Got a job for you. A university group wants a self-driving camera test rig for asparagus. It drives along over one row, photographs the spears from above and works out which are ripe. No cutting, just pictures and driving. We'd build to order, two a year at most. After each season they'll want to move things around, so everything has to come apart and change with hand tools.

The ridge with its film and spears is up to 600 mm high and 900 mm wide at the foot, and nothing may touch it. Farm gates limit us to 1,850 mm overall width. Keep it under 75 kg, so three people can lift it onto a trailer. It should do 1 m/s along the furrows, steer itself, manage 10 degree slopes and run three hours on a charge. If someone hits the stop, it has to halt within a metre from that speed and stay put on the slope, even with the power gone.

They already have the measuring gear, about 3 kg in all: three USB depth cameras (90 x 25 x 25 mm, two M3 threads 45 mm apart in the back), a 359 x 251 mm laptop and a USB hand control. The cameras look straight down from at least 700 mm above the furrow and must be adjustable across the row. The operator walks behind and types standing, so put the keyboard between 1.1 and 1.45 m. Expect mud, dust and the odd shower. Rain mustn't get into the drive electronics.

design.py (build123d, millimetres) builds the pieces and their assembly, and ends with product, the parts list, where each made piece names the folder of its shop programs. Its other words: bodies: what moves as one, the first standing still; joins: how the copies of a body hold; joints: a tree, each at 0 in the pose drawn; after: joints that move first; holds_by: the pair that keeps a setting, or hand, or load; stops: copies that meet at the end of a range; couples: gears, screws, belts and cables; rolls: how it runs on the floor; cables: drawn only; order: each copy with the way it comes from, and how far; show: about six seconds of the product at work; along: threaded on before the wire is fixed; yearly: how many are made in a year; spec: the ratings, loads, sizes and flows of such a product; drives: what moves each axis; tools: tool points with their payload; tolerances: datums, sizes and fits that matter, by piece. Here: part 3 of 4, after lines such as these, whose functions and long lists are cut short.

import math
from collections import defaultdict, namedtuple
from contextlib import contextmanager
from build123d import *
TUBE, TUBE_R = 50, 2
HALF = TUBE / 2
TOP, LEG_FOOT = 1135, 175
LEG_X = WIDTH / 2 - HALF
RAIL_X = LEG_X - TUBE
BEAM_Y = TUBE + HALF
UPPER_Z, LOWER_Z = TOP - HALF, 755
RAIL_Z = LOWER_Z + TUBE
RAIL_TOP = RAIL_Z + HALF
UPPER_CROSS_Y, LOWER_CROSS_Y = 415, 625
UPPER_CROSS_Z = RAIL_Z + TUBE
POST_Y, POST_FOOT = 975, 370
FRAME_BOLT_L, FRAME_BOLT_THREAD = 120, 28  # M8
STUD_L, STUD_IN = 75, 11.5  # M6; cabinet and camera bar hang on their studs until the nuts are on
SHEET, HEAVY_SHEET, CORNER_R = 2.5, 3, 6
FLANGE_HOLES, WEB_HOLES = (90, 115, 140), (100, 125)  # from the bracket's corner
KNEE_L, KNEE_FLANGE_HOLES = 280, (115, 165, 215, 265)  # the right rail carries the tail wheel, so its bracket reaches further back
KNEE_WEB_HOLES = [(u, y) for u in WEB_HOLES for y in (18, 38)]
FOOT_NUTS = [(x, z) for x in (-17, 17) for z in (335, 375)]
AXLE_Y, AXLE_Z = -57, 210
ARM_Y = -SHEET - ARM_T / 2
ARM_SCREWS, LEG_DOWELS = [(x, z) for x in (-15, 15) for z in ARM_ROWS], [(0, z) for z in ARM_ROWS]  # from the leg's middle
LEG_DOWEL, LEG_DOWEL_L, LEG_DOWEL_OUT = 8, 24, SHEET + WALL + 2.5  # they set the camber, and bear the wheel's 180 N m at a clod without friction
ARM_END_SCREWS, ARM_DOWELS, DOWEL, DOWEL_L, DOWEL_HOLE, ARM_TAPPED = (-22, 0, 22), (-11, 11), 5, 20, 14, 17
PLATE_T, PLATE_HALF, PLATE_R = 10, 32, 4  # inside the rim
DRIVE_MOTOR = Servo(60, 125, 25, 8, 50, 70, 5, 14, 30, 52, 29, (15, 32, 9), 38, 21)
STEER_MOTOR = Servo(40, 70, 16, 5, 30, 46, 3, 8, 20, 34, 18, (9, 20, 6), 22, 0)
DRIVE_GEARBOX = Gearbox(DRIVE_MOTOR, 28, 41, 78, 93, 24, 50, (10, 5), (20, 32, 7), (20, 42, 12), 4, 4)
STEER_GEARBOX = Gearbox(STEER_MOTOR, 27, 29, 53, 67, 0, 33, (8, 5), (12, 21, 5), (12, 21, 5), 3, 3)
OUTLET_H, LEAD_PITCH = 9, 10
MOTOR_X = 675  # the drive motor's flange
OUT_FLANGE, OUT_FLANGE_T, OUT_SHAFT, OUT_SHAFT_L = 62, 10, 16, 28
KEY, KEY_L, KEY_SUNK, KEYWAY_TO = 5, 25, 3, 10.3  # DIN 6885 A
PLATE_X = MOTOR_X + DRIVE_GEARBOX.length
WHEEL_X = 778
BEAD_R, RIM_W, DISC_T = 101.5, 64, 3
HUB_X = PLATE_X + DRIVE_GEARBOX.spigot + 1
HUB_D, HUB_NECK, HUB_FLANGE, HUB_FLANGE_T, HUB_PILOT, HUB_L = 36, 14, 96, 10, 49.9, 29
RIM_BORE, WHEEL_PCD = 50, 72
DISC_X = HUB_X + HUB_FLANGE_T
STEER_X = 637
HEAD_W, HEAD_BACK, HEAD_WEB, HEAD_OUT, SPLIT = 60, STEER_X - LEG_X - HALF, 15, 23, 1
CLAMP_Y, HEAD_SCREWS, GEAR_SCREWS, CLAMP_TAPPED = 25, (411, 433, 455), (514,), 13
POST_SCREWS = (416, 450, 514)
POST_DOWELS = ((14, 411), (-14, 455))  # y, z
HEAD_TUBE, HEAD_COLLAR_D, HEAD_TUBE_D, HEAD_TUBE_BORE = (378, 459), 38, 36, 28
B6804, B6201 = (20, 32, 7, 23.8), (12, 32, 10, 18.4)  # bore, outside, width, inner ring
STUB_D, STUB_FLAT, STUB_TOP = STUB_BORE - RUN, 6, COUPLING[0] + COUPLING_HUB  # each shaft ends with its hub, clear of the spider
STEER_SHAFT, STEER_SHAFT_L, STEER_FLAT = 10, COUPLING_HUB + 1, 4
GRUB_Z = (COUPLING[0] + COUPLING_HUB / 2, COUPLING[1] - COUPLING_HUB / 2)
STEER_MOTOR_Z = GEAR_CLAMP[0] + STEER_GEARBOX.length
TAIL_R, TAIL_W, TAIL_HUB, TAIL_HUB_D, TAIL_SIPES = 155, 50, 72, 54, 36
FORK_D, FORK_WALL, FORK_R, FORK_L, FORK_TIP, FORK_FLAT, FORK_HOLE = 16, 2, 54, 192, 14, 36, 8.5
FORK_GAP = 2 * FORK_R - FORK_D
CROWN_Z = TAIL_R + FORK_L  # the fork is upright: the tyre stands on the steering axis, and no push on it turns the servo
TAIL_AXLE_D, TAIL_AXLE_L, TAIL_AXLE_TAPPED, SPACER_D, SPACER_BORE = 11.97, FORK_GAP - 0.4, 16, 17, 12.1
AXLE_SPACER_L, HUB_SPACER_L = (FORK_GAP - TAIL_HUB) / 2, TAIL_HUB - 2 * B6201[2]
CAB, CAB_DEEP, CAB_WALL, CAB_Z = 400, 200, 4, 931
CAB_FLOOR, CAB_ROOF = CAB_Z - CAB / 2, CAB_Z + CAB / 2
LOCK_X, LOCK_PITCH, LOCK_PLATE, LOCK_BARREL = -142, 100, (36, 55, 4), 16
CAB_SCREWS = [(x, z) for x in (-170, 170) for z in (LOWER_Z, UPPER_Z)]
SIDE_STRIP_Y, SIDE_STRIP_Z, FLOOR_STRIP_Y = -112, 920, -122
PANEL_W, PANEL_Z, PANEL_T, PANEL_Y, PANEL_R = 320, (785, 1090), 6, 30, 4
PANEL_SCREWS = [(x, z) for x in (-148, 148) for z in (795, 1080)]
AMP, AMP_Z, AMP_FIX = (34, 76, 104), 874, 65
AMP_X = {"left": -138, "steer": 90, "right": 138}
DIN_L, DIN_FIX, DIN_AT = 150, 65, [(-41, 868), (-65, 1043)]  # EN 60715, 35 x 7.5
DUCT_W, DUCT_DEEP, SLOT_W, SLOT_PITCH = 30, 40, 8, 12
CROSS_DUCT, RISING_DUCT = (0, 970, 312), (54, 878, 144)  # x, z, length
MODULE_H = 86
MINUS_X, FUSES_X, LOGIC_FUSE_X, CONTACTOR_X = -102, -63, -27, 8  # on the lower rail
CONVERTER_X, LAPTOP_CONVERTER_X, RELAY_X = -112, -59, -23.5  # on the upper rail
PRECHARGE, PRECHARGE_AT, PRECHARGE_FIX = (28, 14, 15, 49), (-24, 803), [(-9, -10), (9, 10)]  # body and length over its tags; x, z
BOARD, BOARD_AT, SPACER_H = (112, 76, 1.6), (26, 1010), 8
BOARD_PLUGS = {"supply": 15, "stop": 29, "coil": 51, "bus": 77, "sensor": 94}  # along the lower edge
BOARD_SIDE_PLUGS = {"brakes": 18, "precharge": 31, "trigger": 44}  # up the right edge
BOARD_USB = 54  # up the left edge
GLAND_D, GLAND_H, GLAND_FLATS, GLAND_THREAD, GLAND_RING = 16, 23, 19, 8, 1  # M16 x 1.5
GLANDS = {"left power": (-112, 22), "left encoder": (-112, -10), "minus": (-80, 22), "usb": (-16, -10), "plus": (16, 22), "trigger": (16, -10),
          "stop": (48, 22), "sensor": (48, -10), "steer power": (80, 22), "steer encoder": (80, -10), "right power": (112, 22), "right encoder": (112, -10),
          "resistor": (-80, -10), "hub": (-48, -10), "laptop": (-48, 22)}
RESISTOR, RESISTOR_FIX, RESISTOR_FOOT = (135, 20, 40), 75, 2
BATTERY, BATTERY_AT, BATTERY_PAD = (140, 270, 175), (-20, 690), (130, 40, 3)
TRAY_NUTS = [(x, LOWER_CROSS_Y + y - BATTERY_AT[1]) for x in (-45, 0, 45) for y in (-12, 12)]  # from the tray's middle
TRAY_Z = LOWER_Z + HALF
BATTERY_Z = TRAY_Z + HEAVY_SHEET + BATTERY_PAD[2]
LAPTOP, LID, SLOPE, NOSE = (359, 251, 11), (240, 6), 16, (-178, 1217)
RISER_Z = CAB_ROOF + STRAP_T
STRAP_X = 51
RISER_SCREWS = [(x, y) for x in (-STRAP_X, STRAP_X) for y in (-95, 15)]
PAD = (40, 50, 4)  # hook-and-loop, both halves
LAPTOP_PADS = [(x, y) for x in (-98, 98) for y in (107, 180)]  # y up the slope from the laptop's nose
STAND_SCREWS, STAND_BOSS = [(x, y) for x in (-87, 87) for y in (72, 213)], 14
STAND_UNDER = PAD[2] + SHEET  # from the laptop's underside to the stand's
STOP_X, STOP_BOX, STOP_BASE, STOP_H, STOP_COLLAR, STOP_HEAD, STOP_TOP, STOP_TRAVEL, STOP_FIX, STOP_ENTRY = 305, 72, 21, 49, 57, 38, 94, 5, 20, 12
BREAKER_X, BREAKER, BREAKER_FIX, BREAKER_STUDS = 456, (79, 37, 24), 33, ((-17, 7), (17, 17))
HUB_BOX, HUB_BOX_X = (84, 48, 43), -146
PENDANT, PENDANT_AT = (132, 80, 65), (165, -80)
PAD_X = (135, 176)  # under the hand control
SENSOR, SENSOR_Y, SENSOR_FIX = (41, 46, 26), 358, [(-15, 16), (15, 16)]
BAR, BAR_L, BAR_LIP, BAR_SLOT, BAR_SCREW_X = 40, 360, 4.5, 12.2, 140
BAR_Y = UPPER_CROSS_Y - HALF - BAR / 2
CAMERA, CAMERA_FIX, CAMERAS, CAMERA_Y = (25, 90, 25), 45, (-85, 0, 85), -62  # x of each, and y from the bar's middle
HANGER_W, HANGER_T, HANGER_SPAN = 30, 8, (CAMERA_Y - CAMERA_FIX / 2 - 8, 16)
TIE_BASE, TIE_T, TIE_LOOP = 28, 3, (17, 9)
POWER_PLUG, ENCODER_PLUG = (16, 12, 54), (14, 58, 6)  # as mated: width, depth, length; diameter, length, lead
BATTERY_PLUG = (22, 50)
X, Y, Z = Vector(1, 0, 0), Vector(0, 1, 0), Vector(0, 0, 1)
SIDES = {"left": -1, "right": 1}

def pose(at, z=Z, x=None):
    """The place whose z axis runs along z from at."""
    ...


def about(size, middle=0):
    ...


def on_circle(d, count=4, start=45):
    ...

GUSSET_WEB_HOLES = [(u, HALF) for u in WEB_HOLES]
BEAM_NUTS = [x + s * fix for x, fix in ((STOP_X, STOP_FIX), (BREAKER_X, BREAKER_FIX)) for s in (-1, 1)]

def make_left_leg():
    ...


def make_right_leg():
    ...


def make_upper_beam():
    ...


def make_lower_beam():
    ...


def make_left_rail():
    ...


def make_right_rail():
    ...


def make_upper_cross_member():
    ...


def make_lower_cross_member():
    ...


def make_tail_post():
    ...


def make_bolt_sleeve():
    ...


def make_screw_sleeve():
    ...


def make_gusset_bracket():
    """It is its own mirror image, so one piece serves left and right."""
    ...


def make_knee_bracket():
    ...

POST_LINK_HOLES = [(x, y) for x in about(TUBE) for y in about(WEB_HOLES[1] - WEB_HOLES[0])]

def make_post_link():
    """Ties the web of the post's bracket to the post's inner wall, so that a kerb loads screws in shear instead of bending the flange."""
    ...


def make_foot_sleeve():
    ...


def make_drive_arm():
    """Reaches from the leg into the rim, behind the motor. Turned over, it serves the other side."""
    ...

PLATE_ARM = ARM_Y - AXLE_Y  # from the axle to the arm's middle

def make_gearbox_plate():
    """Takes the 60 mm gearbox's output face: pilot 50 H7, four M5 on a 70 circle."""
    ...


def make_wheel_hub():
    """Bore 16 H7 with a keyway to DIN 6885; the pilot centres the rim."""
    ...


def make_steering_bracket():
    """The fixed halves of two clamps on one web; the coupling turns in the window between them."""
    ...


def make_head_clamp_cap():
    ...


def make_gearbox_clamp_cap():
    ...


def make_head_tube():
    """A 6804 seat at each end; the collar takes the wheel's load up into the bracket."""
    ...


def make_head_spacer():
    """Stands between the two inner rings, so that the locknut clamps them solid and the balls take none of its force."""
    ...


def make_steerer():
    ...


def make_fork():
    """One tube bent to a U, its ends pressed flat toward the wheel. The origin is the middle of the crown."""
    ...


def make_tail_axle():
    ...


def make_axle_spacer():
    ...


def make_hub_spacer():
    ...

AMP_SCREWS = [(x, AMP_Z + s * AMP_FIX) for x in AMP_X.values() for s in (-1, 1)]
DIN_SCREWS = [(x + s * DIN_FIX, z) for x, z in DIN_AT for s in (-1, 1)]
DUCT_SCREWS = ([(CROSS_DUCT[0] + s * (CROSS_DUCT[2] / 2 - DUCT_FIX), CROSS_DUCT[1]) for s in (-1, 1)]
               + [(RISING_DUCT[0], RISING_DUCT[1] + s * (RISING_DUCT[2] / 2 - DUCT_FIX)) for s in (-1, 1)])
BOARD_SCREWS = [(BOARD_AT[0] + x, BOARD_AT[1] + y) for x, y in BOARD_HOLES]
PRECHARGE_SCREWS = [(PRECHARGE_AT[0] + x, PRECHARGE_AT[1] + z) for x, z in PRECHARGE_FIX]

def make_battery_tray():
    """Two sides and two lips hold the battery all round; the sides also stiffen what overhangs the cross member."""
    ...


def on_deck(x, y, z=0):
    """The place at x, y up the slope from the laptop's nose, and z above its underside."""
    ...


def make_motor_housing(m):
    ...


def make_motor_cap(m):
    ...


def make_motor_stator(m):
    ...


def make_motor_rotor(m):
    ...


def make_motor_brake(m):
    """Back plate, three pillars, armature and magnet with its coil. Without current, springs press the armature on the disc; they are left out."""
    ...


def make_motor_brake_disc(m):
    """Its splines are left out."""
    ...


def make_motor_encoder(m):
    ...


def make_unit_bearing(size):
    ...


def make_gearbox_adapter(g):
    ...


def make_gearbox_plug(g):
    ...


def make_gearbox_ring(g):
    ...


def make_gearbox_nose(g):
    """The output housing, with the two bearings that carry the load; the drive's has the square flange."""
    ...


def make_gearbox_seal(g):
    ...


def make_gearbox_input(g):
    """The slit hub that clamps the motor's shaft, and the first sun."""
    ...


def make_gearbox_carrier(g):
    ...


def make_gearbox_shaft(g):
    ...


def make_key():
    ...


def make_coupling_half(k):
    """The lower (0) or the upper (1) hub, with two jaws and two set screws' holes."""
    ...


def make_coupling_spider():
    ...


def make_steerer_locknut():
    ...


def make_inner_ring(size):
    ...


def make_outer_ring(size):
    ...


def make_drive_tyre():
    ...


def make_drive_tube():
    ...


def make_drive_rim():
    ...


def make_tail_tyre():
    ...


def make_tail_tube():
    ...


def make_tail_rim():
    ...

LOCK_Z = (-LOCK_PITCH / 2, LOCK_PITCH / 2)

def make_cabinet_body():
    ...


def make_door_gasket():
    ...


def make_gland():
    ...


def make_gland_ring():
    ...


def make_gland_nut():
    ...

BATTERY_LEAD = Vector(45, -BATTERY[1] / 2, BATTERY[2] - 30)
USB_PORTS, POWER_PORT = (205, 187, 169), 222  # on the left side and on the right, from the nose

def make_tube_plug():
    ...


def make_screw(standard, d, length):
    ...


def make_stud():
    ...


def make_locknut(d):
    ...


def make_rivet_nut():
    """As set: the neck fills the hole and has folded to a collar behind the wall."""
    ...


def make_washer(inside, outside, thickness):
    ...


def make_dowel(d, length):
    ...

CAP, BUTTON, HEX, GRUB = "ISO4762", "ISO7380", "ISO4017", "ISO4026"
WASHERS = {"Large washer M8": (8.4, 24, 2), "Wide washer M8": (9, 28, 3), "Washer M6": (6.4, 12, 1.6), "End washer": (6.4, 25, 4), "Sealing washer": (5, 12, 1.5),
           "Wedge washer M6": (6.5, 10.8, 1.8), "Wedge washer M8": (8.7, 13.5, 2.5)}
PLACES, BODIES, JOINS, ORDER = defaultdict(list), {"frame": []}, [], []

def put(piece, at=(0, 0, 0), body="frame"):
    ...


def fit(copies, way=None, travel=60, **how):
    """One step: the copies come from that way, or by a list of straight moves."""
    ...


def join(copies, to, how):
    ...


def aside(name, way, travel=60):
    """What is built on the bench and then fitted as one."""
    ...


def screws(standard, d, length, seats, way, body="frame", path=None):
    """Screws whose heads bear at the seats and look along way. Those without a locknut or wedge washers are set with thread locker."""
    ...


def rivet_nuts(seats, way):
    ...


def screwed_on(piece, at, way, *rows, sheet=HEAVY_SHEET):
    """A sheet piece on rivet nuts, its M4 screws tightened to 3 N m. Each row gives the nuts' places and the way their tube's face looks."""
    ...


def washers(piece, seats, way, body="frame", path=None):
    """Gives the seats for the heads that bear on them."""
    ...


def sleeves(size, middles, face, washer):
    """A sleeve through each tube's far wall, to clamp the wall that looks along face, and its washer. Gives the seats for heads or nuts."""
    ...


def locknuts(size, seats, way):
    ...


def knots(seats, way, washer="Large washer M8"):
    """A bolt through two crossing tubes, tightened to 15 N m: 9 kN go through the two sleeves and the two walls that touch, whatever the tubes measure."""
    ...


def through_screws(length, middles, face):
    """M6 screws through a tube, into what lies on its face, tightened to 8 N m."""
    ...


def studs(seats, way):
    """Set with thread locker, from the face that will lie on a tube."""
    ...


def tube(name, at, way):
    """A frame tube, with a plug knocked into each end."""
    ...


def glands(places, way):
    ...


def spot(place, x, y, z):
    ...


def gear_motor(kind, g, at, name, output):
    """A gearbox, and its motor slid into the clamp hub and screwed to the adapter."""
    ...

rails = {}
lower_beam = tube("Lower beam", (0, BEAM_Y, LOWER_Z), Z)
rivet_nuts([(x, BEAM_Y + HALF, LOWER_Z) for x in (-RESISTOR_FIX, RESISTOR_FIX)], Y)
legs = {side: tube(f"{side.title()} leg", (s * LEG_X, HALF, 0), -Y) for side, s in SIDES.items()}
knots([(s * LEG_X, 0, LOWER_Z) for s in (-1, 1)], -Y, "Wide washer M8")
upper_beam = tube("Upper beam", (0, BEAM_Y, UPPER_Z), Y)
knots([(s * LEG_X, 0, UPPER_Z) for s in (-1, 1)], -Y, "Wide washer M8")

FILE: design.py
for side, s in SIDES.items():
    rails[side] = tube(f"{side.title()} rail", (s * RAIL_X, 0, RAIL_Z), Z)
    knots([(s * (LEG_X + HALF), HALF, RAIL_Z)], s * X)
    piece, up, on_leg, on_rail = ("Knee bracket", Z, KNEE_WEB_HOLES, KNEE_FLANGE_HOLES) if s > 0 else ("Gusset bracket", Y, GUSSET_WEB_HOLES, FLANGE_HOLES)
    screwed_on(piece, pose((s * (LEG_X - HALF), 0, RAIL_TOP), -s * X, up), -s * X,
               ([(s * (LEG_X - HALF), y, RAIL_TOP + u) for u, y in on_leg], -s * X), ([(s * RAIL_X, u, RAIL_TOP) for u in on_rail], Z))
rivet_nuts([(x, BEAM_Y, TOP) for x in BEAM_NUTS] + [(RAIL_X + x, SENSOR_Y + y, RAIL_TOP) for x, y in SENSOR_FIX], Z)

# Cross members and tail post
upper_cross = tube("Upper cross member", (0, UPPER_CROSS_Y, UPPER_CROSS_Z), Z)
knots([(s * RAIL_X, UPPER_CROSS_Y, UPPER_CROSS_Z + HALF) for s in (-1, 1)], Z)
lower_cross = tube("Lower cross member", (0, LOWER_CROSS_Y, LOWER_Z), -Z)
knots([(s * RAIL_X, LOWER_CROSS_Y, RAIL_TOP) for s in (-1, 1)], Z)
for s in (-1, 1):
    corner = Vector(s * (RAIL_X - HALF), LOWER_CROSS_Y + HALF, LOWER_Z + HALF)
    screwed_on("Gusset bracket", pose(corner, Z, -X if s > 0 else -Y), Z,
               ([corner + Vector(-s * u, -HALF, 0) for u in WEB_HOLES], Z), ([corner + Vector(0, -u, HALF) for u in FLANGE_HOLES], -s * X))
TRAY_AT = Vector(*BATTERY_AT, TRAY_Z)
tray = screwed_on("Battery tray", TRAY_AT, Z, ([TRAY_AT + Vector(x, y, 0) for x, y in TRAY_NUTS], Z))
tube("Tail post", (LEG_X, POST_Y, 0), X)
knots([(LEG_X + HALF, POST_Y, RAIL_Z)], X)
corner = Vector(LEG_X - HALF, POST_Y - HALF, RAIL_TOP)
post_bracket = screwed_on("Gusset bracket", pose(corner, X, -Y), X,
                          ([corner + Vector(0, -u, -HALF) for u in WEB_HOLES], X), ([corner + Vector(HALF, 0, -u) for u in FLANGE_HOLES], -Y))
link_at = corner - Z * sum(WEB_HOLES) / 2
screwed_on("Post link", pose(link_at, -X, Y), -X, ([link_at + Vector(0, y, z) for y, z in POST_LINK_HOLES if y > 0], -X))
on_web = [link_at + Vector(0, y, z) for y, z in POST_LINK_HOLES if y < 0]  # here the bracket's web takes locknuts
screws(BUTTON, 4, 16, [place - X * HEAVY_SHEET for place in on_web], -X)
locknuts(4, [place + X * HEAVY_SHEET for place in on_web], X)

# Feet, drives and wheels
DRIVES = {}
for side, s in SIDES.items():
    out, wheel = s * X, f"{side} wheel"
    on_axle = lambda x, y=0, z=0: Vector(s * x, AXLE_Y + y, AXLE_Z + z)
    screwed_on("Foot sleeve", (s * LEG_X, 0, 0), -Y, ([(s * LEG_X + x, 0, z) for x, z in FOOT_NUTS], -Y), sheet=SHEET)
    with aside(f"{side} arm", -Y):
        arm = fit(put("Drive arm", pose((s * LEG_X, ARM_Y, AXLE_Z), -s * Y, out)))
        join(fit([put("Leg dowel", pose((s * LEG_X + x, LEG_DOWEL_OUT - SHEET, AXLE_Z + z), -Y)) for x, z in LEG_DOWELS], Y, 25), arm, "press")
    through_screws(70, [(s * LEG_X + x, HALF, AXLE_Z + z) for x, z in ARM_SCREWS], -Y)
    join(fit([put("Dowel", pose(on_axle(PLATE_X + PLATE_T - 2, PLATE_ARM, z), -out)) for z in ARM_DOWELS], out, 25), arm, "press")
    fit(put("Gearbox plate", pose(on_axle(PLATE_X), out, Y)), out)
    screws(CAP, 6, 25, [on_axle(PLATE_X + PLATE_T, PLATE_ARM, z) for z in ARM_END_SCREWS], out)
    with aside(f"{side} drive", -out):
        DRIVES[side] = gear_motor("Drive", DRIVE_GEARBOX, pose(on_axle(MOTOR_X), out, s * Y), side, wheel)
    screws(CAP, 5, 20, [on_axle(PLATE_X + PLATE_T, y, z) for y, z in on_circle(DRIVE_MOTOR.pcd)], out)
    fit(put("Key", pose(on_axle(HUB_X + OUT_SHAFT_L / 2, 0, OUT_SHAFT / 2 - KEY_SUNK), Z, X), wheel), Z, 10)
    fit(put("Wheel hub", pose(on_axle(HUB_X), out, Z), wheel), out)
    screws(BUTTON, 6, 20, washers("Wedge washer M6", washers("End washer", [on_axle(HUB_X + HUB_L)], out, wheel), out, wheel), out, wheel)
    rim = pose(on_axle(WHEEL_X), out, Z)
    DRIVES[side]["tyre"] = put("Drive tyre", pose(on_axle(WHEEL_X), X, -Y), wheel)
    fit([put("Drive rim", rim, wheel), put("Drive tube", rim, wheel), DRIVES[side]["tyre"]], out, 120)
    screws(HEX, 8, 16, washers("Wedge washer M8", [on_axle(DISC_X + DISC_T, y, z) for y, z in on_circle(WHEEL_PCD)], out, wheel), out, wheel)

# Steering head, fork and tail wheel
HEAD = Vector(STEER_X, POST_Y, 0)
on_tail_axle = lambda x: Vector(STEER_X + x, POST_Y, TAIL_R)
with aside("steering bracket", X):
    steering_bracket = fit(put("Steering bracket", HEAD))
    join(fit([put("Dowel", pose(HEAD + Vector(DOWEL_HOLE - 2 - HEAD_BACK, y, z), -X)) for y, z in POST_DOWELS], -X, 25), steering_bracket, "press")
through_screws(65, [(LEG_X, POST_Y, z) for z in POST_SCREWS], X)
with aside("tail", X, 80):
    fit(put("Fork", HEAD + Z * CROWN_Z, "fork"))
    join(fit(put("Steerer", HEAD, "fork"), Z, 20), "Fork-1", "weld")  # TIG fillet round the saddle
    with aside("head tube", Z, 120):
        fit(put("Head tube", HEAD))
        for z, way in zip(HEAD_TUBE, (-Z, Z)):
            seat = pose(HEAD + Z * z, -way)
            _, outer = fit([put("Head bearing inner ring", seat, "fork"), put("Head bearing outer ring", seat)], way, 15)
            join(outer, "Head tube-1", "press")
            if way == -Z:
                fit(put("Head spacer", HEAD + Z * (z + B6804[2]), "fork"), Z, 90)
    join("Head bearing inner ring-1", "Steerer-1", "press")
    fit(put("Steerer locknut", HEAD + Z * HEAD_TUBE[1], "fork"), Z, 30)
    with aside("tail wheel", -Z, 200):
        fit([put(piece, pose(on_tail_axle(0), X), "tail wheel") for piece in ("Tail rim", "Tail tube", "Tail tyre")])
        for s in (-1, 1):
            seat = pose(on_tail_axle(s * TAIL_HUB / 2), -s * X)
            _, outer = fit([put("Wheel bearing inner ring", seat, "fork"), put("Wheel bearing outer ring", seat, "tail wheel")], s * X, 20)
            join(outer, "Tail rim-1", "press")
            if s < 0:
                fit(put("Hub spacer", pose(on_tail_axle(-HUB_SPACER_L / 2), X), "fork"), X)
        fit(put("Tail axle", pose(on_tail_axle(-TAIL_AXLE_L / 2), X), "fork"), X, 90)
        for s in (-1, 1):
            fit(put("Axle spacer", pose(on_tail_axle(s * TAIL_HUB / 2), s * X), "fork"), s * X, 20)
    for s in (-1, 1):
        screws(BUTTON, 8, 16, washers("Wedge washer M8", [on_tail_axle(s * (FORK_GAP / 2 + 2 * FORK_WALL))], s * X, "fork"), s * X, "fork")
    fit([put(piece, HEAD, "fork") for piece in ("Coupling", "Coupling spider", "Coupling hub")], Z, 20)
    for out, tip in ((-Y, STUB_FLAT), (X, STUB_D / 2)):
        screws(GRUB, 5, 8, [HEAD + Z * GRUB_Z[0] + out * (tip + 8)], out, "fork")
    with aside("steering drive", Z, 25):
        DRIVES["steering"] = gear_motor("Steering", STEER_GEARBOX, pose(HEAD + Z * STEER_MOTOR_Z, -Z, X), "steering", "fork")
    for out, tip in ((-Y, STEER_FLAT), (X, STEER_SHAFT / 2 - 0.01)):
        screws(GRUB, 5, 10, [HEAD + Z * GRUB_Z[1] + out * (tip + 10)], out, "fork")
for cap, held, heights in (("Head clamp cap", "Head tube-1", HEAD_SCREWS), ("Gearbox clamp cap", DRIVES["steering"]["nose"], GEAR_SCREWS)):
    join([fit(put(cap, HEAD), X, 30), steering_bracket], held, "clamp")
    screws(CAP, 4, 35, [HEAD + Vector(HEAD_OUT, s * CLAMP_Y, z) for z in heights for s in (-1, 1)], X)

# Cabinet
CABINET = Vector(0, TUBE, CAB_Z)
DECK = on_deck(0, 0)
on_panel = lambda x, z, out=0: Vector(x, PANEL_Y - out, z)
with aside("cabinet", -Y, STUD_L):
    cabinet = fit([put("Cabinet body", CABINET), put("Door gasket", CABINET)])[0]
    studs([(x, TUBE, z) for x, z in CAB_SCREWS], Y)
    glands([pose((x, y, CAB_FLOOR), -Z, X) for x, y in GLANDS.values()], -Z)
    fit([put("Gland nut", (x, y, CAB_FLOOR + CAB_WALL)) for x, y in GLANDS.values()], [45 * Z, -CAB_DEEP * Y])
    washers("Sealing washer", [(x, y, CAB_ROOF) for x, y in RISER_SCREWS], Z)
    with aside("riser", Z):
        riser = fit(put("Riser", (0, 0, RISER_Z)))
        join(fit([put("Insert", pose((x, y, RISER_Z), -Z)) for x, y in RISER_SCREWS], -Z, 12), riser, "press")  # knurled, and melted in with an iron
        deck_up = spot(DECK, 0, 0, 1) - DECK.position
        join(fit([put("Stand insert", on_deck(x, y, -STAND_UNDER)) for x, y in STAND_SCREWS], deck_up, 12), riser, "press")
        stand = fit(put("Laptop stand", on_deck(0, 0, -STAND_UNDER)), Z)
        screws(BUTTON, 4, 10, [on_deck(x, y, -PAD[2]).position for x, y in STAND_SCREWS], deck_up)
        straps = fit([put("Riser strap", (s * STRAP_X, 0, RISER_Z)) for s in (-1, 1)], in_place="wound")
        join(straps, stand, "tie")
        join(straps, riser, "tie")
    way_in = [-45 * Z, -CAB_DEEP * Y]
    screws(BUTTON, 5, 16, washers("Sealing washer", [(x, y, CAB_ROOF - CAB_WALL) for x, y in RISER_SCREWS], -Z, path=way_in), -Z, path=way_in)
    with aside("mounting plate", -Y, 220):
        fit(put("Mounting plate", pose((0, PANEL_Y + PANEL_T, 0), -Y, X)))
        din_rails = fit([put("Din rail", on_panel(x, z)) for x, z in DIN_AT], -Y)
        screws(BUTTON, 4, 8, [on_panel(x, z, 1) for x, z in DIN_SCREWS], -Y)
        for module, x, row in (("Minus block", MINUS_X, 0), ("Drive fuses", FUSES_X, 0), ("Logic fuse", LOGIC_FUSE_X, 0), ("Contactor", CONTACTOR_X, 0),
                               ("Converter", CONVERTER_X, 1), ("Laptop converter", LAPTOP_CONVERTER_X, 1), ("Precharge relay", RELAY_X, 1)):
            join(fit(put(module, on_panel(x, DIN_AT[row][1])), X, 170), din_rails[row], "clamp")  # a sprung foot, which also clips on and off from the front
        fit(put("Precharge resistor", on_panel(*PRECHARGE_AT)), -Y)
        screws(BUTTON, 3, 6, [on_panel(x, z, 2) for x, z in PRECHARGE_SCREWS], -Y)
        fit([put("Servo drive", on_panel(x, AMP_Z)) for x in AMP_X.values()], -Y)
        screws(BUTTON, 4, 10, [on_panel(x, z, 3) for x, z in AMP_SCREWS], -Y)
        ducts = {"Cross duct": Location(on_panel(*CROSS_DUCT[:2])), "Rising duct": Location(on_panel(*RISING_DUCT[:2]), (0, 90, 0))}
        fit([put(duct, at) for duct, at in ducts.items()], -Y)
        screws(BUTTON, 4, 8, [on_panel(x, z, 2) for x, z in DUCT_SCREWS], -Y)
        for duct, at in ducts.items():
            join(fit(put(duct + " cover", at), -Y, 10), duct + "-1", "clamp")  # its lips snap over the duct's fingers
        fit([put("Board spacer", pose(on_panel(x, z), -Y)) for x, z in BOARD_SCREWS], -Y, 10)
        fit(put("Control board", pose(on_panel(*BOARD_AT, SPACER_H), -Y, X)), -Y)
        screws(BUTTON, 3, 6, [on_panel(x, z, SPACER_H + BOARD[2]) for x, z in BOARD_SCREWS], -Y)
    screws(BUTTON, 6, 16, [on_panel(x, z) for x, z in PANEL_SCREWS], -Y)
    LOCKS = {name: CABINET + Vector(LOCK_X, -CAB_DEEP, z) for name, z in zip(("lower lock", "upper lock"), LOCK_Z)}
    locks = [put(piece, pose(at, -Y, X), body) for name, at in LOCKS.items() for piece, body in (("Lock housing", "door"), ("Lock cam", name))]
    with aside("door", [20 * X, -60 * Y]):
        fit([put("Cabinet door", CABINET, "door"), *locks])
        fit(put("Upper rain strip", CABINET), Z, 25)
        fit(put("Lower rain strip", CABINET), -Z, 25)
    for s in (-1, 1):
        join(fit(put("Side strip", pose((s * CAB / 2, SIDE_STRIP_Y, SIDE_STRIP_Z), s * X, Y)), s * X, 10), cabinet, "glue")  # foam tape
    join(fit(put("Floor strip", pose((0, FLOOR_STRIP_Y, CAB_FLOOR), -Z, Y)), -Z, 10), cabinet, "glue")
locknuts(6, sleeves(6, [(x, BEAM_Y, z) for x, z in CAB_SCREWS], -Y, "Washer M6"), Y)
RESISTOR_AT = Vector(0, BEAM_Y + HALF, LOWER_Z)
fit(put("Brake resistor", RESISTOR_AT), Y)
screws(BUTTON, 4, 12, [RESISTOR_AT + Vector(s * RESISTOR_FIX, RESISTOR_FOOT, 0) for s in (-1, 1)], Y)

# Cameras
BAR_AT = Vector(0, BAR_Y, UPPER_CROSS_Z)
HANGERS = [BAR_AT + Vector(x, 0, -BAR / 2) for x in CAMERAS]
with aside("camera bar", -Y, STUD_L):
    fit(put("Camera bar", BAR_AT))
    for xs, way in (([-BAR_SCREW_X, BAR_SCREW_X], Y), (CAMERAS, -Z)):
        fit([put("Slot nut", pose(BAR_AT + X * x + way * (BAR / 2 - BAR_LIP), way, X)) for x in xs], X, BAR_L)
    studs([BAR_AT + Vector(s * BAR_SCREW_X, BAR / 2, 0) for s in (-1, 1)], Y)
    fit([put("Camera hanger", hanger) for hanger in HANGERS], -Z, 20)
    screws(CAP, 6, 20, washers("Washer M6", [hanger - Z * HANGER_T for hanger in HANGERS], -Z), -Z)
locknuts(6, sleeves(6, [(s * BAR_SCREW_X, UPPER_CROSS_Y, UPPER_CROSS_Z) for s in (-1, 1)], -Y, "Washer M6"), Y)
fit([put("Camera", hanger + Vector(0, CAMERA_Y, -HANGER_T)) for hanger in HANGERS], -Z, 20)
screws(BUTTON, 3, 12, [hanger + Y * y for hanger in HANGERS for y in about(CAMERA_FIX, CAMERA_Y)], Z)

# Battery and small units
join(fit([put("Battery pad", TRAY_AT + Vector(0, y, HEAVY_SHEET)) for y in about(BATTERY[1] - BATTERY_PAD[1] - 10)], Z), tray, "glue")
battery = fit(put("Battery", (*BATTERY_AT, BATTERY_Z)), Z)
battery_strap = fit(put("Battery strap", TRAY_AT), in_place="wound")
JOINS += [[battery_strap, battery, "tie"], [battery_strap, tray, "tie"]]
STOP = Vector(STOP_X, BEAM_Y, TOP)
fit(put("Stop base", STOP), Z)
screws(BUTTON, 4, 12, [STOP + Vector(s * STOP_FIX, 0, 3) for s in (-1, 1)], Z)
glands([pose(STOP + Vector(STOP_BOX / 2, 0, STOP_ENTRY), X, Y)], X)
fit([put("Stop lid", STOP), put("Stop button", STOP, "stop button")], Z)
BREAKER_AT = Vector(BREAKER_X, BEAM_Y, TOP)
fit([put("Breaker body", BREAKER_AT), put("Breaker button", BREAKER_AT)], Z)
screws(BUTTON, 4, 16, [BREAKER_AT + Vector(s * BREAKER_FIX, 0, 7) for s in (-1, 1)], Z)
SENSOR_AT = Vector(RAIL_X, SENSOR_Y, RAIL_TOP)
fit([put("Sensor body", SENSOR_AT), put("Sensor lid", SENSOR_AT)], Z)
screws(BUTTON, 4, 35, [SENSOR_AT + Vector(x, y, SENSOR[2]) for x, y in SENSOR_FIX], Z)
join(fit(put("Usb hub", (HUB_BOX_X, BEAM_Y, TOP)), Z), upper_beam, "glue")  # foam tape
control_pads = fit([put("Hook pad", (x, PENDANT_AT[1], CAB_ROOF)) for x in PAD_X], X, 100)
hand_control = fit(put("Hand control", (*PENDANT_AT, CAB_ROOF + PAD[2])), X)
laptop_pads = fit([put("Hook pad", on_deck(x, y, -PAD[2])) for x, y in LAPTOP_PADS], deck_up)
laptop, _, laptop_lid, screen = fit([put(piece, DECK) for piece in ("Laptop base", "Laptop keys", "Laptop lid", "Laptop screen")], Z)
join(screen, laptop_lid, "glue")  # bonded glass
for pads, stuck in ((control_pads, (cabinet, hand_control)), (laptop_pads, (stand, laptop))):
    for piece in stuck:
        join(pads, piece, "glue")  # one half of a pad sticks to each piece; the halves part by hand

TIES = {  # on what, where, the face's way, the cables' way
    "left beam": (lower_beam, (-331, TUBE, LOWER_Z), -Y, -X), "right beam": (lower_beam, (245, TUBE, LOWER_Z), -Y, X),
    **{f"{side} {level}": (legs[side], (s * LEG_X, 0, z), -Y, -Z) for side, s in SIDES.items() for level, z in (("knee", 695), ("shin", 533))},
    "left cross": (upper_cross, (-257, UPPER_CROSS_Y - HALF, UPPER_CROSS_Z), -Y, X), "right cross": (upper_cross, (381, UPPER_CROSS_Y - HALF, UPPER_CROSS_Z), -Y, -X),
    "left rail": (rails["left"], (-RAIL_X, 307, RAIL_TOP), Z, Y), "right rail": (rails["right"], (RAIL_X, 780, RAIL_TOP), Z, Y),
    "lower cross": (lower_cross, (280, LOWER_CROSS_Y, LOWER_Z + HALF), Z, X),
    "post": (post_bracket, (LEG_X + 6, POST_Y - HALF - HEAVY_SHEET, 790), -Y, -Z),
}
for base, at, face, run in TIES.values():
    join(fit(put("Tie mount", pose(at, face, run)), face, 10), base, "glue")

# ---------------------------------------------------------------- cables
# Supply rails
#   51.2 V, 60 A: battery, battery plug, 40 A breaker (orange lead, 6 mm2), contactor. The black lead returns from the minus block.
#   51.2 V switched: contactor, fuses of 16 A, 16 A and 6 A, the three servo drives (2.5 mm2).
#   51.2 V, 6 A: from ahead of the contactor through the logic fuse to both converters, which outlive a stop, and to the precharge relay.
#   12 V, 5 A: converter to hub (1 A) and control board (1.6 A); from the board the coils of contactor and relay, both brakes and the inertial sensor.
#   19.5 V, 3.3 A: laptop converter to laptop.
#   5 V: the hub, 900 mA a port, feeds the third camera and the hand control; the laptop feeds two cameras, each on a port of its own.
# Drivers and inputs
#   Left and right motor (10 A, 11 A at the torque limit) and steering motor (3 A, 5 A): each its own servo drive, by a power lead; each encoder by a lead to the same drive.
#   Left and right brake (0.5 A each): the board's brake output, by a lead to each wheel drive's plug and two cores of its power lead.
#   Drives and inertial sensor: CAN bus of the control board. Board, third camera and hand control: USB hub. Two cameras and the hub: laptop.
#   The steering's absolute encoder keeps straight ahead through a stop, so it needs no home switch.
#   The board's trigger lead, looped on from camera to camera, times the exposures by the wheels' travel.
# Starting
#   The relay charges the drives' 3 mF through 22 ohm (2.7 A at most). The contactor closes once the voltage that they report is over 38 V and has stopped rising; then the relay opens.
#   The board starts only while the contactor's mirror contact says that it has opened, and both stop contacts agree.
# Stopping
#   Stop button: one closed contact feeds the coils of contactor and relay; the other feeds the brakes and, by the bus lead, the drives' safe-torque-off inputs. Either one stops the drives.
#   What a full or switched-off battery can't take goes into the brake resistor: the left drive's chopper opens at 62 V, with 380 W.
#   The resistor's thermal switch is in series with the contactor's coil, so it cuts off a chopper that sticks; the board sees the mirror contact and closes the brakes.

BLACK, ORANGE, GREY, RED, BLUE = "black rubber", "#e8642c plastic", "#9a9c9e plastic", "red plastic", "blue plastic"
CABLES, PLUG = [], "plug"


def lead(d, finish, *way):
    """A cable through points (x, y, z), or (x, y, z, direction) where it must run a certain way; PLUG parts it in two."""
    if PLUG in way:
        k = way.index(PLUG)
        return lead(d, finish, *way[:k]), lead(d, finish, *way[k + 1:])
    points = [Vector(p[:3]) for p in way]
    chords = [(b - a).normalized() for a, b in zip(points, points[1:])]
    runs = [Vector(p[3]) if len(p) > 3 else chords[max(k - 1, 0)] + chords[min(k, len(chords) - 1)] for k, p in enumerate(way)]
    CABLES.append({"d": d, "finish": finish, "through": [["frame", list(p), list(run.normalized())] for p, run in zip(points, runs)]})


def back(*way):
    """The same stretch, run the other way."""
    return [(*p[:3], -Vector(p[3])) if len(p) > 3 else p for p in way[::-1]]


def tied(name, lane=0):
    _, at, face, run = TIES[name]
    return (*spot(pose(at, face, run), 0, 4 * lane, TIE_T + TIE_LOOP[1] / 2), run)


def plugged(piece, length, middle, way, source):
    """A plug and socket that hang in a lead; gives the lead's two ends there."""
    middle, way = Vector(middle), Vector(way).normalized()
    fit(put(piece, pose(middle, way)), source, 40)
    return (*(middle - way * length / 2), way), PLUG, (*(middle + way * length / 2), way)


def line_plug(kind, *where):
    return plugged(f"{kind.title()} plug", {"power": POWER_PLUG[2], "encoder": ENCODER_PLUG[1]}[kind], *where)


def gland(name):
    """Down and out through the cabinet's floor."""
    return [(*GLANDS[name], CAB_FLOOR + 10, -Z), (*GLANDS[name], CAB_FLOOR - GLAND_H, -Z)]


def over_beam(x0, x1, way):
    """Up one side of the upper beam and down the other; way is 1 from front to back."""
    return [(x0, BEAM_Y - 40 * way, TOP - 27, Z), ((x0 + x1) / 2, BEAM_Y, TOP + 13, (x1 - x0, 120 * way, 0)), (x1, BEAM_Y + 40 * way, TOP - 27, -Z)]


def outlet(name, lane):
    at, m = DRIVES[name]["at"], STEER_MOTOR if name == "steering" else DRIVE_MOTOR
    return (*spot(at, lane * LEAD_PITCH / 2, (m.frame + OUTLET_H) / 2, m.outlet - 1 - m.length), at.position - spot(at, 0, 0, 1))


def ducted(d, x0, up0, x1, up1, y, level=0):
    """Into the cross duct at x0, along it, and out at x1; up says whether that end goes up."""
    z, r, s = CROSS_DUCT[1] + level, 4 * d, math.copysign(1, x1 - x0)
    along = [(x0 + s * r, y, z, s * X), (x1 - s * r, y, z, s * X)]
    return [(x0, y, z - up0 * r, up0 * Z), *along[:1 + (abs(x1 - x0) > 2 * r)], (x1, y, z + up1 * r, up1 * Z)]


def wire(finish, start, end, y, level=0, d=3):
    """A wire on the mounting plate between two terminals (x, z), by way of the cross duct."""
    up0, up1 = math.copysign(1, CROSS_DUCT[1] - start[1]), math.copysign(1, end[1] - CROSS_DUCT[1])
    lead(d, finish, (start[0], y, start[1], up0 * Z), *ducted(d, start[0], up0, end[0], up1, y, level), (end[0], y, end[1], up1 * Z))


def slot(x):
    """The cross duct's slot that is nearest to x."""
    return SLOT_PITCH * (math.floor(x / SLOT_PITCH) + 0.5)


def from_side(name, d, y, level, x1, up1):
    """From a plug on the board's right edge, into the open end of the cross duct, and out at x1."""
    x, z, low = BOARD_AT[0] + BOARD[0], BOARD_AT[1] + BOARD_SIDE_PLUGS[name], CROSS_DUCT[1] + level
    return [(x, PLUG_Y, z, X), (x + 16, PLUG_Y, z, X), (x + 16 + min((z - low) / 2, 34), (PLUG_Y + y) / 2, (z + low) / 2, -Z), (x + 16, y, low, -X),
            *ducted(d, x, -1, x1, up1, y, level)[2:]]


def rising(y, lane=0):
    """Down the rising duct."""
    return [(RISING_DUCT[0] + 11 * lane, y, RISING_DUCT[1] + s * RISING_DUCT[2] / 2, -Z) for s in (1, -1)]


def down_ducts(d, x, y, level, lane):
    """From the upper row at x, by both ducts, to below the lower row."""
    return [*ducted(d, x, -1, RISING_DUCT[0] + 11 * lane, -1, y, level), rising(y, lane)[1]]


AMP_TOP, AMP_BOTTOM = AMP_Z + AMP[2] / 2 + 6, AMP_Z - AMP[2] / 2 - 8
ROW_TOP, ROW_BOTTOM, CONVERTER_BOTTOM = DIN_AT[0][1] + MODULE_H / 2, DIN_AT[0][1] - MODULE_H / 2, DIN_AT[1][1] - MODULE_H / 2
PLUG_Y = PANEL_Y - SPACER_H - BOARD[2] - 4
board_plug = lambda name: (slot(BOARD_AT[0] + BOARD_PLUGS[name]), BOARD_AT[1])
upper_row = lambda x: (slot(x), CONVERTER_BOTTOM)
motor_plug = lambda name, kind: (AMP_X[name], PANEL_Y - (16 if kind == "power" else 46), AMP_BOTTOM, -Z)

# On the mounting plate
for k, (amp, fuse) in enumerate(zip(AMP_X.values(), (FUSES_X - 15, FUSES_X - 3, FUSES_X + 21))):
    wire(RED, (fuse, ROW_TOP), (amp, AMP_TOP), PANEL_Y - 32 + 4 * k, -3)
    wire(BLUE, (MINUS_X, ROW_TOP), (amp, AMP_TOP), PANEL_Y - 20 + 4 * k, 1)
for x, y in ((CONVERTER_X - 14, PANEL_Y - 20), (LAPTOP_CONVERTER_X - 19, PANEL_Y - 24)):
    wire(RED, (slot(LOGIC_FUSE_X), ROW_TOP), upper_row(x), y, 5)
lead(3, BLUE, (MINUS_X, PANEL_Y - 6, ROW_TOP, Z), (MINUS_X, PANEL_Y - 6, CONVERTER_BOTTOM, Z))
wire(BLUE, (MINUS_X, ROW_TOP), upper_row(LAPTOP_CONVERTER_X - 7), PANEL_Y - 10, 5)
wire(BLACK, upper_row(CONVERTER_X + 22), board_plug("supply"), PLUG_Y, 5)
wire(BLACK, board_plug("coil"), (CONTACTOR_X - 2, ROW_TOP), PLUG_Y, -3)
wire(GREY, board_plug("bus"), (AMP_X["right"] + SLOT_PITCH, AMP_TOP), PLUG_Y, 5)
wire(GREY, (AMP_X["right"] - SLOT_PITCH, AMP_TOP), (AMP_X["steer"] + SLOT_PITCH, AMP_TOP), PANEL_Y - 36, -3)
wire(GREY, (AMP_X["steer"] - SLOT_PITCH, AMP_TOP), (AMP_X["left"] + SLOT_PITCH, AMP_TOP), PANEL_Y - 36, 1)
lead(5, RED, (CONTACTOR_X - 12, 0, ROW_BOTTOM, -Z), (-34, 0, ROW_BOTTOM - 30, -X), (FUSES_X, 0, ROW_BOTTOM, Z))
lead(3, RED, (CONTACTOR_X + 8, -10, ROW_BOTTOM, -Z), (-5, -10, ROW_BOTTOM - 21, -X), (LOGIC_FUSE_X, -10, ROW_BOTTOM, Z))

# Precharge, brakes and brake resistor
tags = [(PRECHARGE_AT[0] + s * PRECHARGE[3] / 2, PANEL_Y - PRECHARGE[2] / 2, PRECHARGE_AT[1], -X) for s in (1, -1)]
lead(3, RED, (slot(LOGIC_FUSE_X), PANEL_Y - 28, ROW_TOP, Z), (slot(LOGIC_FUSE_X), PANEL_Y - 28, CONVERTER_BOTTOM, Z))
lead(3, RED, (slot(RELAY_X), PANEL_Y - 6, CONVERTER_BOTTOM, -Z), *down_ducts(3, slot(RELAY_X), PANEL_Y - 6, 9, 0), (36, PANEL_Y - 5, PRECHARGE_AT[1] - 10, -X), tags[0])
lead(3, RED, tags[1], (FUSES_X - 3, PANEL_Y - 10, ROW_BOTTOM, Z))
lead(3, BLACK, *from_side("precharge", 3, PANEL_Y - 28, 9, slot(RELAY_X), 1), (slot(RELAY_X), PANEL_Y - 28, CONVERTER_BOTTOM, Z))
for x, y in ((AMP_X["left"] - SLOT_PITCH, PANEL_Y - 10), (AMP_X["right"], PANEL_Y - 18)):
    lead(3, BLACK, *from_side("brakes", 3, y, -7, x, -1), (x, y, AMP_TOP, -Z))
lead(5, BLACK, (AMP_X["left"], PANEL_Y - 65, AMP_BOTTOM + 8, -Z), (-109, -24, 785, (1, 0.4, -0.7)), *gland("resistor"), (-92, 12, 688), (-116, 80, 692), (-122, 112, 728, Z),
     (-100, RESISTOR_AT.Y + 13, LOWER_Z + 10, X), (-RESISTOR[0] / 2, RESISTOR_AT.Y + 13, LOWER_Z + 10, X))
lead(3, BLACK, (CONTACTOR_X - 4, -22, ROW_BOTTOM, -Z), (-38, -22, 786, -X), gland("resistor")[0])  # the thermal switch's two cores, out of the resistor's lead

# Drive motors
for side, s in SIDES.items():
    for kind, d, lane, y, middle in (("power", 7, -s, -5, (612, -16, 478) if s < 0 else (630, -40, 452)), ("encoder", 6, s, 5, (600, -40, 448) if s < 0 else (614, -16, 476))):
        high = 4 if kind == "power" else -4
        beam = [(-467, 30, 741 + high), (-530, -6, 728 + high)] if s < 0 else [(358, 40, 763 + high), (441, 32, 764 + 2 * high), (515, -6, 752 + 2 * high), (556 + high, -13, 724 + high)]
        lead(d, BLACK, motor_plug(side, kind), *gland(f"{side} {kind}"), (s * 142, 28 if kind == "power" else 8, 685, s * X), (s * (208 - high), 38, 718 + high, (s, 0.1, 1 if s > 0 else 0.55)),
             tied(f"{side} beam", lane), *beam, tied(f"{side} knee", -lane), tied(f"{side} shin", -lane),
             *line_plug(kind, (s * middle[0], *middle[1:]), (s * 0.5, -0.12, -1), s * X), (s * (668 + high), -48 + y, 345), (s * (648 + high), -55 + y, 280), outlet(side, -s if y < 0 else s))

# Steering motor
for kind, lane, x in (("power", -1, 622), ("encoder", 1, 646)):
    k = 4 * lane
    lead(6, BLACK, motor_plug("steer", kind), *gland(f"steer {kind}"), (106, 18 - 3 * k, 685, X), (170, 20 - k, 690), (218, 24 - k, 728), (275, 28 - k, 764), (395, 38 - k, 783),
         (462 + k, 95, 797), (484, 200, 806 + k), (484, 400, 812 + k), (484, 560, 830 + k), (496 + k, 680, 846), tied("right rail", -lane), (537 + k, 855, 846), (590 + k, 907, 855 + k),
         (x - 6, 924, 800), *line_plug(kind, (x + 4, 926, 712), (0.4, -0.05, -1), X), (x + 36, 915, 615), (x + 36 - 2 * k, 912, 572), (STEER_X + 22 + k, 926, 548, (-1, 1, 0)),
         (STEER_X + lane * LEAD_PITCH / 2, POST_Y - 25.5, 578, Z), outlet("steering", lane))

# Battery, breaker and stop button
battery_plug = plugged("Battery plug", BATTERY_PLUG[1], (436, 125, 964), (1, -1, 2), Y)
lead(9, BLACK, (*(Vector(*BATTERY_AT, BATTERY_Z) + BATTERY_LEAD - Y * 8), -Y), (45, 430, 912), (120, 290, 930), (185, 222, 936), (243, 195, 926), (300, 180, 912), (362, 168, 910), battery_plug[0])
terminals = [(BREAKER_X + x - 4, BEAM_Y - BREAKER[1] / 2 - 5, TOP + z, X) for x, z in BREAKER_STUDS]
lead(5, ORANGE, battery_plug[-1], (452, 70, 1030), (426, 34, 1093), (381, 22, 1147), (337, 18, 1176), (297, 18, 1185), (263, 22, 1168), (260, 26, 1138), (300, 28, 1124), (360, 36, 1134), terminals[0])
lead(5, ORANGE, *back(terminals[1]), (399, 44, 1150), (351, 26, 1134), (322, 18, 1107), (286, 18, 1096), (256, 26, 1096), (243, 36, 1122), (238, BEAM_Y, TOP + 15), (234, 108, 1136), (226, 118, 1100), (192, 120, 1020),
     (182, 120, 800), (160, 112, 712), (90, 80, 690), (36, 36, 687), *back(*gland("plus")), (CONTACTOR_X + 8, 14, ROW_BOTTOM, Z))
lead(5, BLACK, battery_plug[-1], (457, 70, 1032), (431, 34, 1096), (385, 22, 1151), (339, 18, 1181), (296, 18, 1190), (258, 26, 1175), (250, 72, 1156), (244, 112, 1142), (230, 126, 1105), (190, 128, 1020),
     (178, 128, 800), (150, 122, 706), (30, 90, 690), (-58, 36, 687), *back(*gland("minus")), (MINUS_X, 14, ROW_BOTTOM, Z))
lead(4.5, BLACK, (board_plug("stop")[0], PLUG_Y, BOARD_AT[1], -Z), *rising(PLUG_Y), *gland("stop"), (68, 34, 691, X), (170, 12, 691), (209, 12, 730), (208, 30, 820), (207, 40, 1000),
     (225, 56, 1066), (270, 80, 1079), (340, 108, 1082), (388, 118, 1112), (396, 95, 1141), (STOP_X + STOP_BOX / 2 + GLAND_H, BEAM_Y, TOP + STOP_ENTRY, -X), (STOP_X + 10, BEAM_Y, TOP + STOP_ENTRY, -X))

# Inertial sensor and camera trigger
camera = lambda k, end=-1, drop=8: (*(HANGERS[k] + Vector(0, CAMERA_Y + end * CAMERA[1] / 2, -HANGER_T - drop)), Y)
to_rail = lambda name, k: [*gland(name), (GLANDS[name][0] + 20, 0, 691, X), (172, 4 - k, 692), (222, 8 - k, 730), (280, 14 - k, 768), (390, 30 - k, 788), (462 - k, 90, 806)]
sensor_x = board_plug("sensor")[0]
lead(4.5, GREY, (sensor_x, PLUG_Y, BOARD_AT[1], -Z), *down_ducts(4.5, sensor_x, PLUG_Y - 6, 0, 0), *to_rail("sensor", 0), (488, 170, 836), (512, 245, 844),
     (RAIL_X, SENSOR_Y - SENSOR[1] / 2 - 30, RAIL_TOP + 11, Y))
lead(4.5, GREY, *from_side("trigger", 4.5, PLUG_Y - 12, 0, RISING_DUCT[0], -1), rising(PLUG_Y - 12)[1], *to_rail("trigger", 6), (474, 200, 800), (476, 315, 808), (455, 368, 842), tied("right cross"),
     (265, 372, 872), (195, 310, 858), (150, 240, 830), (112, 222, 812), camera(2, -1, 19))
for k, drop in ((1, 14), (2, 21)):
    a, b = (camera(n, 1, drop) for n in (k, k - 1))
    lead(3, GREY, a, ((a[0] + b[0]) / 2, a[1] + 45, a[2], -X), *back(b))

# USB: laptop, hub, cameras, hand control and control board
port = lambda k: (*spot(DECK, -LAPTOP[0] / 2 - 30, USB_PORTS[k], 6), -X)
hub_back = lambda x: (HUB_BOX_X + x, BEAM_Y + HUB_BOX[1] / 2, TOP + 20, -Y)
lead(4.5, BLACK, port(0), (-262, 18, 1283), (-321, 24, 1279), (-391, 50, 1235), (-460, 92, 1161), (-474, 114, 1120), (-461, 120, 1065), (-436, 130, 983), (-395, 140, 924), (-351, 150, 904),
     (-296, 156, 936), (-263, 145, 997), *over_beam(-254, -242, -1), (-257, 60, 1007), (-282, 100, 972), (-309, 112, 1003), *over_beam(-314, -297, -1), (-310, 48, 1054), (-347, 96, 985),
     (-382, 105, 956), (-417, 110, 966), (-430, 112, 1000), *over_beam(-398, -362, -1), (-355, 40, 1044), (-339, 50, 991), (-284, 70, 951), (-226, 110, 932), (-150, 160, 900), (-70, 190, 850), (-16, 215, 824), camera(1))
lead(4.5, BLACK, port(1), (-267, 2, 1280), (-340, 20, 1256), (-411, 60, 1210), (-450, 110, 1142), (-447, 126, 1059), (-438, 138, 985), (-443, 170, 901), (-420, 230, 814), (-392, 275, 745),
     (-320, 275, 722), (-210, 230, 745), (-115, 212, 800), camera(0))
lead(4.5, BLACK, port(2), (-240, -18, 1272), (-259, -16, 1250), (-232, -6, 1205), (-190, 4, 1168), (-182, 12, 1146), (-221, 26, 1130), (-270, 34, 1132), (-280, 58, 1154), (-247, 74, 1160),
     (HUB_BOX_X - HUB_BOX[0] / 2, BEAM_Y, TOP + 25, X))
lead(4.5, BLACK, *back(hub_back(-26)), (-190, 135, 1140), (-250, 132, 1095), (-320, 122, 1078), *over_beam(-345, -275, -1), (-260, 44, 1060), (-262, 66, 1005), (-252, 130, 907), (-268, 270, 860), (-292, 350, 855),
     tied("left cross"), (-210, 362, 852), (-175, 300, 850), (-110, 232, 850), (20, 205, 845), (72, 222, 824), camera(2))
lead(4.5, BLACK, (PENDANT_AT[0] + PENDANT[0] / 2, PENDANT_AT[1] + 15, CAB_ROOF + 12, (1, 0, -0.4)), (262, -30, 1113), (305, 8, 1124), (348, 32, 1148), (372, 75, 1168), (366, 122, 1130), (340, 122, 1070),
     (294, 118, 1023), (275, 116, 969), (291, 118, 906), (335, 122, 818), (318, 126, 756), (240, 146, 744), (-100, 150, 750), (-160, 146, 800), (-160, 140, 1060), (-142, 140, 1128), hub_back(8))
usb_x, usb_z = BOARD_AT[0] - 32, BOARD_AT[1] + BOARD_USB
lead(4.5, BLACK, (BOARD_AT[0] - 1, PLUG_Y - 1, usb_z, -X), (usb_x, PLUG_Y - 12, usb_z - 30, -Z), *down_ducts(4.5, usb_x, PLUG_Y - 18, 0, 0),
     (20, -2, 772, (-1, -0.2, -0.5)), *gland("usb"), (-30, 10, 689), (-70, 80, 690), (-140, 122, 730), (-172, 126, 820), (-172, 132, 1060), (-158, 136, 1128), hub_back(-8))

# Supplies of hub and laptop
hub_x, laptop_x = slot(CONVERTER_X - 2), slot(LAPTOP_CONVERTER_X + 17)
lead(4.5, BLACK, (hub_x, PLUG_Y - 18, CONVERTER_BOTTOM, -Z), *down_ducts(4.5, hub_x, PLUG_Y - 18, 0, -1), (5, -8, 780, (-1, -0.1, -0.2)), *gland("hub"), (-58, 12, 684), (-84, 90, 684), (-130, 134, 716),
     (-146, 134, 820), (-146, 132, 1060), (-126, 136, 1128), hub_back(26))
lead(4.5, BLACK, (laptop_x, PLUG_Y - 10, CONVERTER_BOTTOM, -Z), *down_ducts(4.5, laptop_x, PLUG_Y - 10, 0, -1), (0, 8, 774, (-1, 0.1, -0.1)), *gland("laptop"), (-34, 44, 684), (40, 104, 682), (138, 136, 712),
     (166, 136, 820), (172, 134, 1060), (196, 128, 1150), (226, 92, 1236), (228, 50, 1276), (*spot(DECK, LAPTOP[0] / 2 + 22, POWER_PORT, 6), -X))


def copies(name, piece):
    return [place * piece for place in PLACES[name]]


if __name__ == "__main__":
    assembly = Compound(children=[
        *copies("Lower beam", make_lower_beam()),  # Lower beam
        *copies("Tube plug", make_tube_plug()),  # Tube plug
        *copies("Battery tray", make_battery_tray()),  # Battery tray
        *copies("Left leg", make_left_leg()),  # Left leg
        *copies("Right leg", make_right_leg()),  # Right leg
        *copies("Bolt sleeve", make_bolt_sleeve()),  # Bolt sleeve
        *copies("Wide washer M8", make_washer(*WASHERS["Wide washer M8"])),  # Wide washer M8
        *copies("Frame bolt", make_screw(BUTTON, 8, FRAME_BOLT_L)),  # Frame bolt
        *copies("Large washer M8", make_washer(*WASHERS["Large washer M8"])),  # Large washer M8
        *copies("Locknut M8", make_locknut(8)),  # Locknut M8
        *copies("Upper beam", make_upper_beam()),  # Upper beam
        *copies("Left rail", make_left_rail()),  # Left rail
        *copies("Gusset bracket", make_gusset_bracket()),  # Gusset bracket
        *copies("Right rail", make_right_rail()),  # Right rail
        *copies("Knee bracket", make_knee_bracket()),  # Knee bracket
        *copies("Rivet nut", make_rivet_nut()),  # Rivet nut
        *copies("Upper cross member", make_upper_cross_member()),  # Upper cross member
        *copies("Lower cross member", make_lower_cross_member()),  # Lower cross member
        *copies("Tail post", make_tail_post()),  # Tail post
        *copies("Post link", make_post_link()),  # Post link
        *copies("Locknut M4", make_locknut(4)),  # Locknut M4
        *copies("Foot sleeve", make_foot_sleeve()),  # Foot sleeve
        *copies("Drive arm", make_drive_arm()),  # Drive arm
        *copies("Leg dowel", make_dowel(LEG_DOWEL, LEG_DOWEL_L)),  # Leg dowel
        *copies("Screw sleeve", make_screw_sleeve()),  # Screw sleeve
        *copies("Washer M6", make_washer(*WASHERS["Washer M6"])),  # Washer M6
        *copies("Cap screw M6x70", make_screw(CAP, 6, 70)),  # Cap screw M6x70
        *copies("Cap screw M6x25", make_screw(CAP, 6, 25)),  # Cap screw M6x25
        *copies("Dowel", make_dowel(DOWEL, DOWEL_L)),  # Dowel
        *copies("Gearbox plate", make_gearbox_plate()),  # Gearbox plate
        *copies("Drive gearbox adapter", make_gearbox_adapter(DRIVE_GEARBOX)),  # Drive gearbox adapter
        *copies("Drive gearbox ring", make_gearbox_ring(DRIVE_GEARBOX)),  # Drive gearbox ring
        *copies("Drive gearbox nose", make_gearbox_nose(DRIVE_GEARBOX)),  # Drive gearbox nose
        *copies("Drive gearbox input", make_gearbox_input(DRIVE_GEARBOX)),  # Drive gearbox input
        *copies("Drive gearbox carrier", make_gearbox_carrier(DRIVE_GEARBOX)),  # Drive gearbox carrier
        *copies("Drive gearbox shaft", make_gearbox_shaft(DRIVE_GEARBOX)),  # Drive gearbox shaft
        *copies("Drive gearbox input bearing", make_unit_bearing(DRIVE_GEARBOX.bearing)),  # Drive gearbox input bearing
        *copies("Drive gearbox bearing", make_unit_bearing(DRIVE_GEARBOX.output)),  # Drive gearbox bearing
        *copies("Drive gearbox seal", make_gearbox_seal(DRIVE_GEARBOX)),  # Drive gearbox seal
        *copies("Drive motor housing", make_motor_housing(DRIVE_MOTOR)),  # Drive motor housing
        *copies("Drive motor cap", make_motor_cap(DRIVE_MOTOR)),  # Drive motor cap
        *copies("Drive motor stator", make_motor_stator(DRIVE_MOTOR)),  # Drive motor stator
        *copies("Drive motor rotor", make_motor_rotor(DRIVE_MOTOR)),  # Drive motor rotor
        *copies("Drive motor encoder", make_motor_encoder(DRIVE_MOTOR)),  # Drive motor encoder
        *copies("Drive motor brake", make_motor_brake(DRIVE_MOTOR)),  # Drive motor brake
        *copies("Drive motor brake disc", make_motor_brake_disc(DRIVE_MOTOR)),  # Drive motor brake disc
        *copies("Drive motor bearing", make_unit_bearing(DRIVE_MOTOR.bearing)),  # Drive motor bearing
        *copies("Cap screw M4x10", make_screw(CAP, 4, 10)),  # Cap screw M4x10
        *copies("Drive gearbox plug", make_gearbox_plug(DRIVE_GEARBOX)),  # Drive gearbox plug
        *copies("Cap screw M5x16", make_screw(CAP, 5, 16)),  # Cap screw M5x16
        *copies("Cap screw M5x20", make_screw(CAP, 5, 20)),  # Cap screw M5x20
        *copies("Key", make_key()),  # Key
        *copies("Wheel hub", make_wheel_hub()),  # Wheel hub
        *copies("End washer", make_washer(*WASHERS["End washer"])),  # End washer
        *copies("Wedge washer M6", make_washer(*WASHERS["Wedge washer M6"])),  # Wedge washer M6
        *copies("Button screw M6x20", make_screw(BUTTON, 6, 20)),  # Button screw M6x20
        *copies("Drive tyre", make_drive_tyre()),  # Drive tyre
        *copies("Drive rim", make_drive_rim()),  # Drive rim
        *copies("Drive tube", make_drive_tube()),  # Drive tube
        *copies("Wedge washer M8", make_washer(*WASHERS["Wedge washer M8"])),  # Wedge washer M8
        *copies("Wheel bolt M8x16", make_screw(HEX, 8, 16)),  # Wheel bolt M8x16
        *copies("Steering bracket", make_steering_bracket()),  # Steering bracket
        *copies("Cap screw M6x65", make_screw(CAP, 6, 65)),  # Cap screw M6x65
        *copies("Fork", make_fork()),  # Fork
        *copies("Steerer", make_steerer()),  # Steerer
        *copies("Head tube", make_head_tube()),  # Head tube
        *copies("Head bearing inner ring", make_inner_ring(B6804)),  # Head bearing inner ring
        *copies("Head bearing outer ring", make_outer_ring(B6804)),  # Head bearing outer ring
        *copies("Head spacer", make_head_spacer()),  # Head spacer
        *copies("Steerer locknut", make_steerer_locknut()),  # Steerer locknut
        *copies("Tail rim", make_tail_rim()),  # Tail rim
        *copies("Tail tube", make_tail_tube()),  # Tail tube
        *copies("Tail tyre", make_tail_tyre()),  # Tail tyre
        *copies("Wheel bearing inner ring", make_inner_ring(B6201)),  # Wheel bearing inner ring
        *copies("Wheel bearing outer ring", make_outer_ring(B6201)),  # Wheel bearing outer ring
        *copies("Hub spacer", make_hub_spacer()),  # Hub spacer
        *copies("Tail axle", make_tail_axle()),  # Tail axle
        *copies("Axle spacer", make_axle_spacer()),  # Axle spacer
        *copies("Button screw M8x16", make_screw(BUTTON, 8, 16)),  # Button screw M8x16
        *copies("Coupling", make_coupling_half(0)),  # Coupling
        *copies("Coupling spider", make_coupling_spider()),  # Coupling spider
        *copies("Coupling hub", make_coupling_half(1)),  # Coupling hub
        *copies("Set screw M5x8", make_screw(GRUB, 5, 8)),  # Set screw M5x8
        *copies("Steering gearbox adapter", make_gearbox_adapter(STEER_GEARBOX)),  # Steering gearbox adapter
        *copies("Steering gearbox ring", make_gearbox_ring(STEER_GEARBOX)),  # Steering gearbox ring
        *copies("Steering gearbox nose", make_gearbox_nose(STEER_GEARBOX)),  # Steering gearbox nose
        *copies("Steering gearbox input", make_gearbox_input(STEER_GEARBOX)),  # Steering gearbox input
        *copies("Steering gearbox carrier", make_gearbox_carrier(STEER_GEARBOX)),  # Steering gearbox carrier
        *copies("Steering gearbox shaft", make_gearbox_shaft(STEER_GEARBOX)),  # Steering gearbox shaft
        *copies("Steering gearbox input bearing", make_unit_bearing(STEER_GEARBOX.bearing)),  # Steering gearbox input bearing
        *copies("Steering gearbox bearing", make_unit_bearing(STEER_GEARBOX.output)),  # Steering gearbox bearing
        *copies("Steering gearbox seal", make_gearbox_seal(STEER_GEARBOX)),  # Steering gearbox seal
        *copies("Steering motor housing", make_motor_housing(STEER_MOTOR)),  # Steering motor housing
        *copies("Steering motor cap", make_motor_cap(STEER_MOTOR)),  # Steering motor cap
        *copies("Steering motor stator", make_motor_stator(STEER_MOTOR)),  # Steering motor stator
        *copies("Steering motor rotor", make_motor_rotor(STEER_MOTOR)),  # Steering motor rotor
        *copies("Steering motor encoder", make_motor_encoder(STEER_MOTOR)),  # Steering motor encoder
        *copies("Steering motor bearing", make_unit_bearing(STEER_MOTOR.bearing)),  # Steering motor bearing
        *copies("Cap screw M3x10", make_screw(CAP, 3, 10)),  # Cap screw M3x10
        *copies("Steering gearbox plug", make_gearbox_plug(STEER_GEARBOX)),  # Steering gearbox plug
        *copies("Set screw M5x10", make_screw(GRUB, 5, 10)),  # Set screw M5x10
        *copies("Head clamp cap", make_head_clamp_cap()),  # Head clamp cap
        *copies("Cap screw M4x35", make_screw(CAP, 4, 35)),  # Cap screw M4x35
        *copies("Gearbox clamp cap", make_gearbox_clamp_cap()),  # Gearbox clamp cap
        *copies("Cabinet body", make_cabinet_body()),  # Cabinet body
        *copies("Door gasket", make_door_gasket()),  # Door gasket
        *copies("Stud", make_stud()),  # Stud
        *copies("Gland", make_gland()),  # Gland
        *copies("Gland ring", make_gland_ring()),  # Gland ring
        *copies("Gland nut", make_gland_nut()),  # Gland nut
